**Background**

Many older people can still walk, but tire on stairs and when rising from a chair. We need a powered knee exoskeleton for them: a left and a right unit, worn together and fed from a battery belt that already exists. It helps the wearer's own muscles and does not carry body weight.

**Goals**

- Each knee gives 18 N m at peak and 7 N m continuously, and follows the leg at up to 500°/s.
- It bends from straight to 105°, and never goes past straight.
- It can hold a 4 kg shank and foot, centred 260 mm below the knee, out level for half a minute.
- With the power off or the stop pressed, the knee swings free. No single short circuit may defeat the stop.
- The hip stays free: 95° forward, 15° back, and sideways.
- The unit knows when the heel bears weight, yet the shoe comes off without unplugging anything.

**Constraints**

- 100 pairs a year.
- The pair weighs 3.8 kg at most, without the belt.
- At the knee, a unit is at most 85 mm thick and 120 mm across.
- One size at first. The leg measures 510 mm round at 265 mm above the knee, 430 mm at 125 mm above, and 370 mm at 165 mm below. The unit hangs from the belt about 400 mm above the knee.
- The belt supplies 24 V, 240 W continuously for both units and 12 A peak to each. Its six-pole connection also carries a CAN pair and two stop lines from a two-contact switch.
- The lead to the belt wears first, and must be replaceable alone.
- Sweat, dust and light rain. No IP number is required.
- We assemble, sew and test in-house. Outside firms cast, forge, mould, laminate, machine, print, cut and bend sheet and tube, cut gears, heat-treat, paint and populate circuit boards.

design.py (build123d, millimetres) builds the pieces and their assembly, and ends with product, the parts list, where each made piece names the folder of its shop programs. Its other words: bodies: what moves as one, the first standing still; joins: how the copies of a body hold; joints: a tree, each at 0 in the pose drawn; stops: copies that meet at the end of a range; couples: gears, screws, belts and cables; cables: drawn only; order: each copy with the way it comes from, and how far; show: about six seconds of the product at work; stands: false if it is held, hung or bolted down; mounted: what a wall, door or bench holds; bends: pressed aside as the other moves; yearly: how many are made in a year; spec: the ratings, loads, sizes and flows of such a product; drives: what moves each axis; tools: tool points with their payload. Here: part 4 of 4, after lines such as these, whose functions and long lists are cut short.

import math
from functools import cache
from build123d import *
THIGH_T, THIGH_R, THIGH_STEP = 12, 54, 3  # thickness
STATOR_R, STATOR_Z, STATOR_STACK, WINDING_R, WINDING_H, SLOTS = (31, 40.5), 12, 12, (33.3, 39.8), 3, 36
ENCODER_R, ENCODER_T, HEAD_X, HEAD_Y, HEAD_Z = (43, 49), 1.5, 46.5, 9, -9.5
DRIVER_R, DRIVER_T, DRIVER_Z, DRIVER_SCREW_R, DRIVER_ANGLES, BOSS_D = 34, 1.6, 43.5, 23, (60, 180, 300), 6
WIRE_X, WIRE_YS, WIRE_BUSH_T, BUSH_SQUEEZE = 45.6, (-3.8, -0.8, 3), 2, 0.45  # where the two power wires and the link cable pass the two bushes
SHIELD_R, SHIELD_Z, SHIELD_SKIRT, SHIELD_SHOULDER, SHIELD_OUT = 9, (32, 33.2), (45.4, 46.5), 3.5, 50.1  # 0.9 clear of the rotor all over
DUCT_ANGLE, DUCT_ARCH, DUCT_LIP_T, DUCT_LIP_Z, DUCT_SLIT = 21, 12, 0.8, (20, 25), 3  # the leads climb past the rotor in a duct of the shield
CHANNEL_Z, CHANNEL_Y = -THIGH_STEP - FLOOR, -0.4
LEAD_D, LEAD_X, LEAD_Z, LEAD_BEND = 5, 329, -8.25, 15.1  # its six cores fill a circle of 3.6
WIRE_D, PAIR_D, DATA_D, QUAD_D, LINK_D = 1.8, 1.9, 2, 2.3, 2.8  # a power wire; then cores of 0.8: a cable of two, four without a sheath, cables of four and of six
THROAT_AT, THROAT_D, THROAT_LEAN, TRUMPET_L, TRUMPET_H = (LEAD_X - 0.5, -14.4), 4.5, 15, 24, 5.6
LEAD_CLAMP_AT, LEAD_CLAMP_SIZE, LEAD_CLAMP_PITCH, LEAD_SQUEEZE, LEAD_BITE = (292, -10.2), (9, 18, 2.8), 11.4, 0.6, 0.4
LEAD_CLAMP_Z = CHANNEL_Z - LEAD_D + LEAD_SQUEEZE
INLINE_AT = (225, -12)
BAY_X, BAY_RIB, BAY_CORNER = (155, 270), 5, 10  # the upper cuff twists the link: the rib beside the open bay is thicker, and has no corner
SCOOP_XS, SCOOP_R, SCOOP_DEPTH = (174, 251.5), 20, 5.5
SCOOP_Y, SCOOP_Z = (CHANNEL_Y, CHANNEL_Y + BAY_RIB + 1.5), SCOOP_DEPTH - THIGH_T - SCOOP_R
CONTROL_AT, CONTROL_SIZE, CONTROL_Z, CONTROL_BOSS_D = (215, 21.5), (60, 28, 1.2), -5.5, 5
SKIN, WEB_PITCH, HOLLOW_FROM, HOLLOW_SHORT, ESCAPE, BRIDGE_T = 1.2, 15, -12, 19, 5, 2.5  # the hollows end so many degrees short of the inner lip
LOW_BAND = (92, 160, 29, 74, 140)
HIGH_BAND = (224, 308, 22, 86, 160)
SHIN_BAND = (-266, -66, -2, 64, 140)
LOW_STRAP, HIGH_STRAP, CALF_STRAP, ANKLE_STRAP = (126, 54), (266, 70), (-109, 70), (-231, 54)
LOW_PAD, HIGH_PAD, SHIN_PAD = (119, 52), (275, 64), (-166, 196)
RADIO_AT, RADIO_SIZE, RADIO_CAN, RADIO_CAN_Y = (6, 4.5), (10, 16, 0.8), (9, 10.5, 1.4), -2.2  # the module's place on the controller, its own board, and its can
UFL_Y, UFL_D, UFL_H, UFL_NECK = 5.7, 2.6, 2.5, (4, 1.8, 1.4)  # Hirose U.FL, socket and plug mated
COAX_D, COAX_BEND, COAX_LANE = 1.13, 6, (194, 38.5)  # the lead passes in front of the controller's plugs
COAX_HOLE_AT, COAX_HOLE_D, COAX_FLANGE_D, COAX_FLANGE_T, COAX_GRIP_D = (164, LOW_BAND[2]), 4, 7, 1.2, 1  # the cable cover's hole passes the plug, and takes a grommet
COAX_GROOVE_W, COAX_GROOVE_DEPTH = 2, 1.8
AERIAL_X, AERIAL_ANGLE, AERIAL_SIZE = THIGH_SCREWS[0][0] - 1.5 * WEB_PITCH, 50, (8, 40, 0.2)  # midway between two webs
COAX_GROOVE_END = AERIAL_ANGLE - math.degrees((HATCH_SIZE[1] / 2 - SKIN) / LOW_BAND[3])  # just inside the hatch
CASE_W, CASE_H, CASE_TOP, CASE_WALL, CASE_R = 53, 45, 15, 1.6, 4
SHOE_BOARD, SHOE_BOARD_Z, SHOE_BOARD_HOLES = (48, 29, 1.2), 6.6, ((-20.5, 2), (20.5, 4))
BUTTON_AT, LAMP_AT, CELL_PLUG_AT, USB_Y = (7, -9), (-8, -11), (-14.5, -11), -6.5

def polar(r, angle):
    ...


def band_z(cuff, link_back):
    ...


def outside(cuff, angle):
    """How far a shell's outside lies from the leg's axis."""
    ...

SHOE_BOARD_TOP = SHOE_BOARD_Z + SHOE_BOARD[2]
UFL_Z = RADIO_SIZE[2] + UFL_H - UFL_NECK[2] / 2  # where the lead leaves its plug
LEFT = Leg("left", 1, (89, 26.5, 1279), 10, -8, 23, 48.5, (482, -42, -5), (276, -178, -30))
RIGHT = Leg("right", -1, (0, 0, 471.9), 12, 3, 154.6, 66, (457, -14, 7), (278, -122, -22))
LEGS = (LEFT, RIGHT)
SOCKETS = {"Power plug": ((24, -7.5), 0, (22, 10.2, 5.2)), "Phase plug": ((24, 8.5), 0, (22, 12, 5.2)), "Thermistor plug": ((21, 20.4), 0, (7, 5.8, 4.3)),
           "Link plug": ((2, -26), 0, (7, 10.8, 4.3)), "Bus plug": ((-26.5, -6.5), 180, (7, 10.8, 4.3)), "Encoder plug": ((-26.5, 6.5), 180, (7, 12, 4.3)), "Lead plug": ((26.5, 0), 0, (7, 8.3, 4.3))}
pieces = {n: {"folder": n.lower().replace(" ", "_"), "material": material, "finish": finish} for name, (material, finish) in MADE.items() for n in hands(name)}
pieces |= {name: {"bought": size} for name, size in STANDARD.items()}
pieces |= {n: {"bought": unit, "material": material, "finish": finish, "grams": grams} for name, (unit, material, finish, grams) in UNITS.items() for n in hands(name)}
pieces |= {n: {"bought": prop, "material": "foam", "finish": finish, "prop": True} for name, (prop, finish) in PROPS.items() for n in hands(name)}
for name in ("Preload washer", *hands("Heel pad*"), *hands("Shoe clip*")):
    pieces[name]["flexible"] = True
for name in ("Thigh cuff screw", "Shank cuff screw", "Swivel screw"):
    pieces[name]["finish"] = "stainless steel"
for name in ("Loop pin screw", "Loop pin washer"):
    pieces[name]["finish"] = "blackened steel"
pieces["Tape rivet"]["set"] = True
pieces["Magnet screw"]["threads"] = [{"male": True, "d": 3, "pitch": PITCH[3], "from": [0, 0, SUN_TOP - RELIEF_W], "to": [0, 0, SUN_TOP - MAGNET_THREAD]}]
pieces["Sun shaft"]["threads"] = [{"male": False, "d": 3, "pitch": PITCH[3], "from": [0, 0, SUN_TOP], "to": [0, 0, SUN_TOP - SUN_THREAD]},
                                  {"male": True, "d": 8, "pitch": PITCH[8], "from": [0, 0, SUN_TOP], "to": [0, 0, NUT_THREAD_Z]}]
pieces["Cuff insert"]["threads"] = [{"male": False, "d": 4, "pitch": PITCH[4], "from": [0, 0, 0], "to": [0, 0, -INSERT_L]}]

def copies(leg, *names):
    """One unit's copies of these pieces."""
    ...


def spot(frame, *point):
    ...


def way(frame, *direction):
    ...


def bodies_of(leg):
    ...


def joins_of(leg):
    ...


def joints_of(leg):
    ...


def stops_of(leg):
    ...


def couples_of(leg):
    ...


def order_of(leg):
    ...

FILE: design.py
# Supply, for each unit: 24 V, 5 A rated and 12 A peak, from the belt's battery and fuse through the belt plug, the lead, the inline plug and two power wires to the driver's XT30 socket.
# Braking current flows back into the battery. If the battery is cut off, a comparator of the driver opens the bridge at 28 V, and the knee is free; at its top speed the motor makes
# less than 24 V, so the bus rises no further. A suppressor diode holds spikes to 42 V; the capacitors on the bus bear 50 V, and the bridge 60.
# 5 V, 0.6 A from the driver's step-down converter feeds the controller by the link cable; each board makes its own 3.3 V.
# Motor: three half bridges on the driver, 14 A peak, by three phase wires and the MR30 socket; its thermistor goes to an ADC input of the driver. There is no brake and no fan.
# Rotor encoder: on the driver, over the magnet. Joint encoder: read head, by a supply pair and a cable of four cores to the controller's SPI input. Inertial sensor: on the controller.
# The controller's plugs have 4 poles (lead), 6 (link cable) and 7 (joint encoder, one pole empty), so each mates with its own socket only.
# CAN and two stop lines: lead, data cores, controller, link cable, driver. The belt's stop switch has two contacts, and either one, opened, stops the drive and frees the knee.
# One holds RUN_HIGH at 24 V, under 1 mA, and so enables the gate driver. The other holds RUN_LOW at ground, 7.5 mA, and so closes the switch that feeds bridge and gate driver.
# A short of either line to 24 V, to ground or to the other still lets the stop act. The firmware reads both channels and can override neither: it must see both open
# at each start before it drives, and locks out if they differ. All three boards are lacquered.
# Shoe module: 3.7 V, 20 mA from its own cell, charged at 100 mA by USB-C; the heel pad's ribbon goes to an ADC input, and the radio reaches the controller.
# Controller's radio: the module runs on the board's 3.3 V; a 50 ohm coaxial lead joins its U.FL socket to the aerial in the thigh shell.
def cables_of(leg):
    """Each point is (x, y, z) and a direction. The cables' ways are."""
    here = lambda *p: ["frame", spot(leg.thigh, *p[:3]), way(leg.thigh, *p[3:])]
    link = lambda x, y, z, dx, dy, dz: here(x, leg.side * y, z, dx, leg.side * dy, dz)
    cable = lambda d, colour, *points: {"d": d, "finish": f"{colour} rubber", "through": list(points)}
    bend, wide, run, deep = 3 * WIRE_D + 0.1, 3 * LINK_D + 0.1, CHANNEL_Z - 1.1, HEAD_Z + 1.4
    control, split, eaves = CONTROL_Z - CONTROL_SIZE[2] - 2.2, BAY_X[1] + 2, SHIELD_Z[1] - SHIELD_SHOULDER - 1.5
    in_duct = lambda d, y, z, out=0, lean=0: here(math.sqrt((SHIELD_SKIRT[1] + 0.2 + d / 2 + out) ** 2 - y**2), y, z, lean, 0, 1)
    winding = lambda y: [here(math.sqrt((sum(WINDING_R) / 2) ** 2 - y**2), y, STATOR_Z - WINDING_H, 1, 0, -1), in_duct(WIRE_D, y, DUCT_ARCH - bend, -bend, 100), in_duct(WIRE_D, y, DUCT_ARCH)]

    def climb(d, y, z, top):
        """From the channel up through the bushes of link and housing, and up the duct."""
        turn = 3 * d + 0.1
        return [here(WIRE_X + turn + 6, y, z, -1, 0, 0), here(WIRE_X + turn, y, z, -1, 0, 0), here(WIRE_X, y, z + turn, 0, 0, 1), here(WIRE_X, y, WIRE_BUSH_T, 0, 0, 1), in_duct(d, y, DUCT_ARCH + 1),
                in_duct(d, top, eaves)]

    def at_driver(name, pole=0, back=0):
        (x, y), _, size = SOCKETS[name]
        return here(x + size[0] / 2 + back, pole - y, DRIVER_Z - DRIVER_T - size[2] / 2, -1, 0, 0)

    def from_control(name, z, rise=0):
        """Out of a plug at the knee end of the controller, over the rib, and along the channel."""
        (at, y), _, size = SOCKETS[name]
        y, level = CONTROL_AT[1] - leg.side * y, control + rise
        x, lane = (SCOOP_XS[0] + 2, -9) if y < CONTROL_AT[1] else (SCOOP_XS[0] - 1.5, -6)
        return [link(CONTROL_AT[0] + at - size[0] / 2, y, level, -1, 0, 0), link(x + wide, y, level, -1, 0, 0), link(x, y - wide, level, 0, -1, 0), link(x, lane + wide, level, 0, -1, 0),
                link(x - wide, lane, level, -1, 0, 0), link(74, lane + 2, z + rise, -1, 0, 0)]

    lead_plug = CONTROL_AT[0] + SOCKETS["Lead plug"][0][0] + SOCKETS["Lead plug"][2][0] / 2
    hang = spot(leg.plug, 0, 0, 0)
    (held_x, held_y), held_z, (aside, ahead) = LEAD_CLAMP_AT, (CHANNEL_Z + LEAD_CLAMP_Z) / 2, polar(LEAD_BEND, THROAT_LEAN)
    round_bend = lambda angle: link(*(Vector(THROAT_AT[0] - aside, THROAT_AT[1] - ahead, LEAD_Z) + polar(LEAD_BEND, angle)), *polar(1, angle + 90), 0)
    lead = cable(LEAD_D, "black", [f"{leg.name} plug", hang, [0, 0, 1]], ["frame", [hang[0], hang[1], hang[2] + 45], [0, 0, 1]], link(LEAD_X, -24, LEAD_Z, 0, 1, 0),
                 *(round_bend(angle) for angle in (0, THROAT_LEAN, 90)), *(link(x, held_y, held_z, -1, 0, 0) for x in (held_x, split)))
    data = cable(DATA_D, "grey", link(split, held_y, held_z - 1, -1, 0, 0), *(link(SCOOP_XS[1], y, control, 0, 1, 0) for y in (SCOOP_Y[1], CONTROL_AT[1] + lead_plug - SCOOP_XS[1])),
                 link(lead_plug, CONTROL_AT[1], control, -1, 0, 0))
    half, _, high = (size / 2 for size in SOCKETS["Power plug"][2])
    inline = lambda end, pole: link(INLINE_AT[0] + end * half, INLINE_AT[1] + leg.side * pole, CHANNEL_Z - high, -1, 0, 0)
    power = [cable(WIRE_D, colour, *points) for colour, y, top, pole in (("red", WIRE_YS[0], 1, -2.5), ("black", WIRE_YS[1], 4.5, 2.5))
             for points in ([link(split, held_y + 0.36 * leg.side * pole, held_z + 0.8, -1, 0, 0), inline(1, pole)],
                            [inline(-1, pole), *(link(x, INLINE_AT[1] + 0.5 * leg.side * pole, run, -1, 0, 0) for x in (INLINE_AT[0] - 35, 90)), *climb(WIRE_D, y, run, top), at_driver("Power plug", pole)])]
    bus = cable(LINK_D, "grey", *from_control("Bus plug", deep), *climb(LINK_D, WIRE_YS[2], deep, 8.5)[1:], here(39, 14.5, eaves + 9, -1, 0.6, 0.1), at_driver("Link plug", back=15), at_driver("Link plug"))
    encoder = [cable(d, "grey", *from_control("Encoder plug", HEAD_Z, rise), here(HEAD_X + 4.2, y, HEAD_Z + min(rise, 0), -1, 0, 0)) for d, rise, y in ((PAIR_D, 1, 0), (QUAD_D, -1.1, -2.2))]
    phases = [cable(WIRE_D, colour, *winding(y), in_duct(WIRE_D, y, eaves), at_driver("Phase plug", pole)) for colour, y, pole in (("yellow", -12, -3.5), ("blue", -9.5, 0), ("green", -7, 3.5))]
    thermistor = cable(1, "white", here(WINDING_R[1] - 3, -14.5, STATOR_Z - WINDING_H + 0.5, 1, 0, 0), in_duct(1, -14.5, STATOR_Z - WINDING_H + 0.5, -3.2, 100), in_duct(1, -14.5, DUCT_ARCH + 0.7),
                       in_duct(1, -14.5, eaves + 1.5), here(40.5, -16, SHIELD_Z[1] + 1.8, -1, -0.3, 0.2), at_driver("Thermistor plug"))
    (hole_x, hole_y), plug_z, arch = COAX_HOLE_AT, CONTROL_Z - CONTROL_SIZE[2] - UFL_Z, COAX_FLANGE_T - THIGH_T + COAX_BEND
    laid_r, feed_r = LOW_BAND[3] + COAX_GROOVE_DEPTH / 2, outside(LOW_BAND, AERIAL_ANGLE) - SKIN - AERIAL_SIZE[2] - COAX_D / 2
    laid_z = band_z(LOW_BAND, -THIGH_T) + laid_r
    in_band = lambda r, angle: ["frame", spot(leg.cuff(LOW_BAND, AERIAL_X), *polar(r, angle), 0), way(leg.cuff(LOW_BAND, AERIAL_X), *polar(1, angle + 90), 0)]
    coax = cable(COAX_D, "black", link(CONTROL_AT[0] + RADIO_AT[0] - UFL_NECK[0], CONTROL_AT[1] - leg.side * (RADIO_AT[1] + UFL_Y), plug_z, -1, 0, 0), link(*COAX_LANE, plug_z, -1, 0, 0),
                 link(hole_x + COAX_BEND, hole_y, arch, -1, 0, 0), *(link(hole_x, hole_y, z, 0, 0, -1) for z in (arch - COAX_BEND, laid_z + COAX_BEND)),
                 *(link(x, hole_y, laid_z, -1, 0, 0) for x in (hole_x - COAX_BEND, AERIAL_X + COAX_BEND)),
                 *(in_band(laid_r, angle) for angle in (math.degrees(COAX_BEND / laid_r), COAX_GROOVE_END)), in_band(feed_r, AERIAL_ANGLE))
    shoe = lambda *p: [f"{leg.name} shank", spot(leg.case, *p[:3]), way(leg.case, *p[3:])]
    low, high, edge = CASE_WALL + 2, SHOE_BOARD_TOP + 1.5, -SHOE_BOARD[1] / 2
    cell = [cable(0.8, colour, shoe(x, -10, low, 0, -1, 0), shoe(x, edge - 1, low, 0, -1, 0), shoe(x, edge - 1 - (high - low) / 2, (low + high) / 2, 0, 0, 1), shoe(x, edge, high, 0, 1, 0))
            for colour, x in (("red", CELL_PLUG_AT[0] - 0.5), ("black", CELL_PLUG_AT[0] + 0.5))]
    return [lead, data, *power, bus, *encoder, *phases, thermistor, coax, *cell]


def both(function):
    return [item for leg in LEGS for item in function(leg)]


def stride(left, right, seconds):
    """Both knees at these angles from straight; the belt fittings swing with the step."""
    move = {f"{leg.name} knee": angle - leg.knee for leg, angle in zip(LEGS, (left, right))}
    move |= {f"{leg.name} belt swivel": 0.5 * (angle - leg.knee) for leg, angle in zip(LEGS, (left, right))}
    move |= {f"{leg.name} hip hinge": -0.1 * leg.side * abs(leg.knee - angle) for leg, angle in zip(LEGS, (left, right))}
    return {"move": move, "seconds": seconds}


RATED, PEAK, CUFF_NEWTONS = 7.7, 18, 110  # the motor's 1.2 and 2.8 N m through 7 : 1 at 92 %
LIMB_CENTRE = -260
product = {
    "name": "Powered knee exoskeleton, left and right unit",
    "yearly": 100,
    "pieces": pieces,
    "bodies": {"frame": both(lambda leg: copies(leg, "Thigh link*")), **bodies_of(LEFT), **bodies_of(RIGHT)},
    "joins": both(joins_of),
    "joints": both(joints_of),
    "stops": both(stops_of),
    "couples": both(couples_of),
    "bends": [copies(leg, webbing, other) for leg in LEGS for webbing in ("Hip strap*", "Hip hook tape") for other in ("Thigh shell*", "Thigh link*")]
             + [[pad, *copies(leg, "Housing")] for leg in LEGS for pad in copies(leg, "Stop pad")],
    "drives": [{"joint": f"{leg.name} knee", "by": copies(leg, "Stator", "Rotor"), "rated": RATED, "peak": PEAK, "speed": 650, "brake": False} for leg in LEGS],
    "tools": [{"on": copies(leg, "Shank shell*")[0], "at": spot(leg.cuff(SHIN_BAND, LIMB_CENTRE), 0, 0, 0), "payload_kg": 4} for leg in LEGS],
    "cables": both(cables_of),
    "order": [*order_of(LEFT), {"group": "right unit", "steps": order_of(RIGHT)}, {"put": ["@right unit"], "from": [0, -1, 0], "travel": 300}],
    "show": [stride(5, 85, 1.2), stride(85, 5, 1.3), stride(5, 85, 1.3), stride(85, 5, 1.3), stride(LEFT.knee, RIGHT.knee, 1)],
    "stands": False,
    "mounted": both(lambda leg: copies(leg, "Dummy thigh*")),
    "spec": {"grams": 3800,
             "volts": 24, "watts": 240,
             "loads": [{"joint": f"{leg.name} knee", "newton_metres": PEAK} for leg in LEGS]
             + [{"on": copies(leg, "Thigh shell*")[0], "newtons": round(1000 * PEAK / HIGH_STRAP[0]), "way": way(leg.thigh, 0, leg.side, 0),
                 "at": spot(leg.cuff(HIGH_BAND, HIGH_STRAP[0]), *polar(HIGH_BAND[3], 90), 0)} for leg in LEGS]
             + [{"on": copies(leg, "Shank shell*")[0], "newtons": CUFF_NEWTONS, "way": way(leg.shank, 0, leg.side, 0), "at": spot(leg.cuff(SHIN_BAND, SHIN_PAD[0]), *polar(SHIN_BAND[3], 90), 0)} for leg in LEGS]},
}
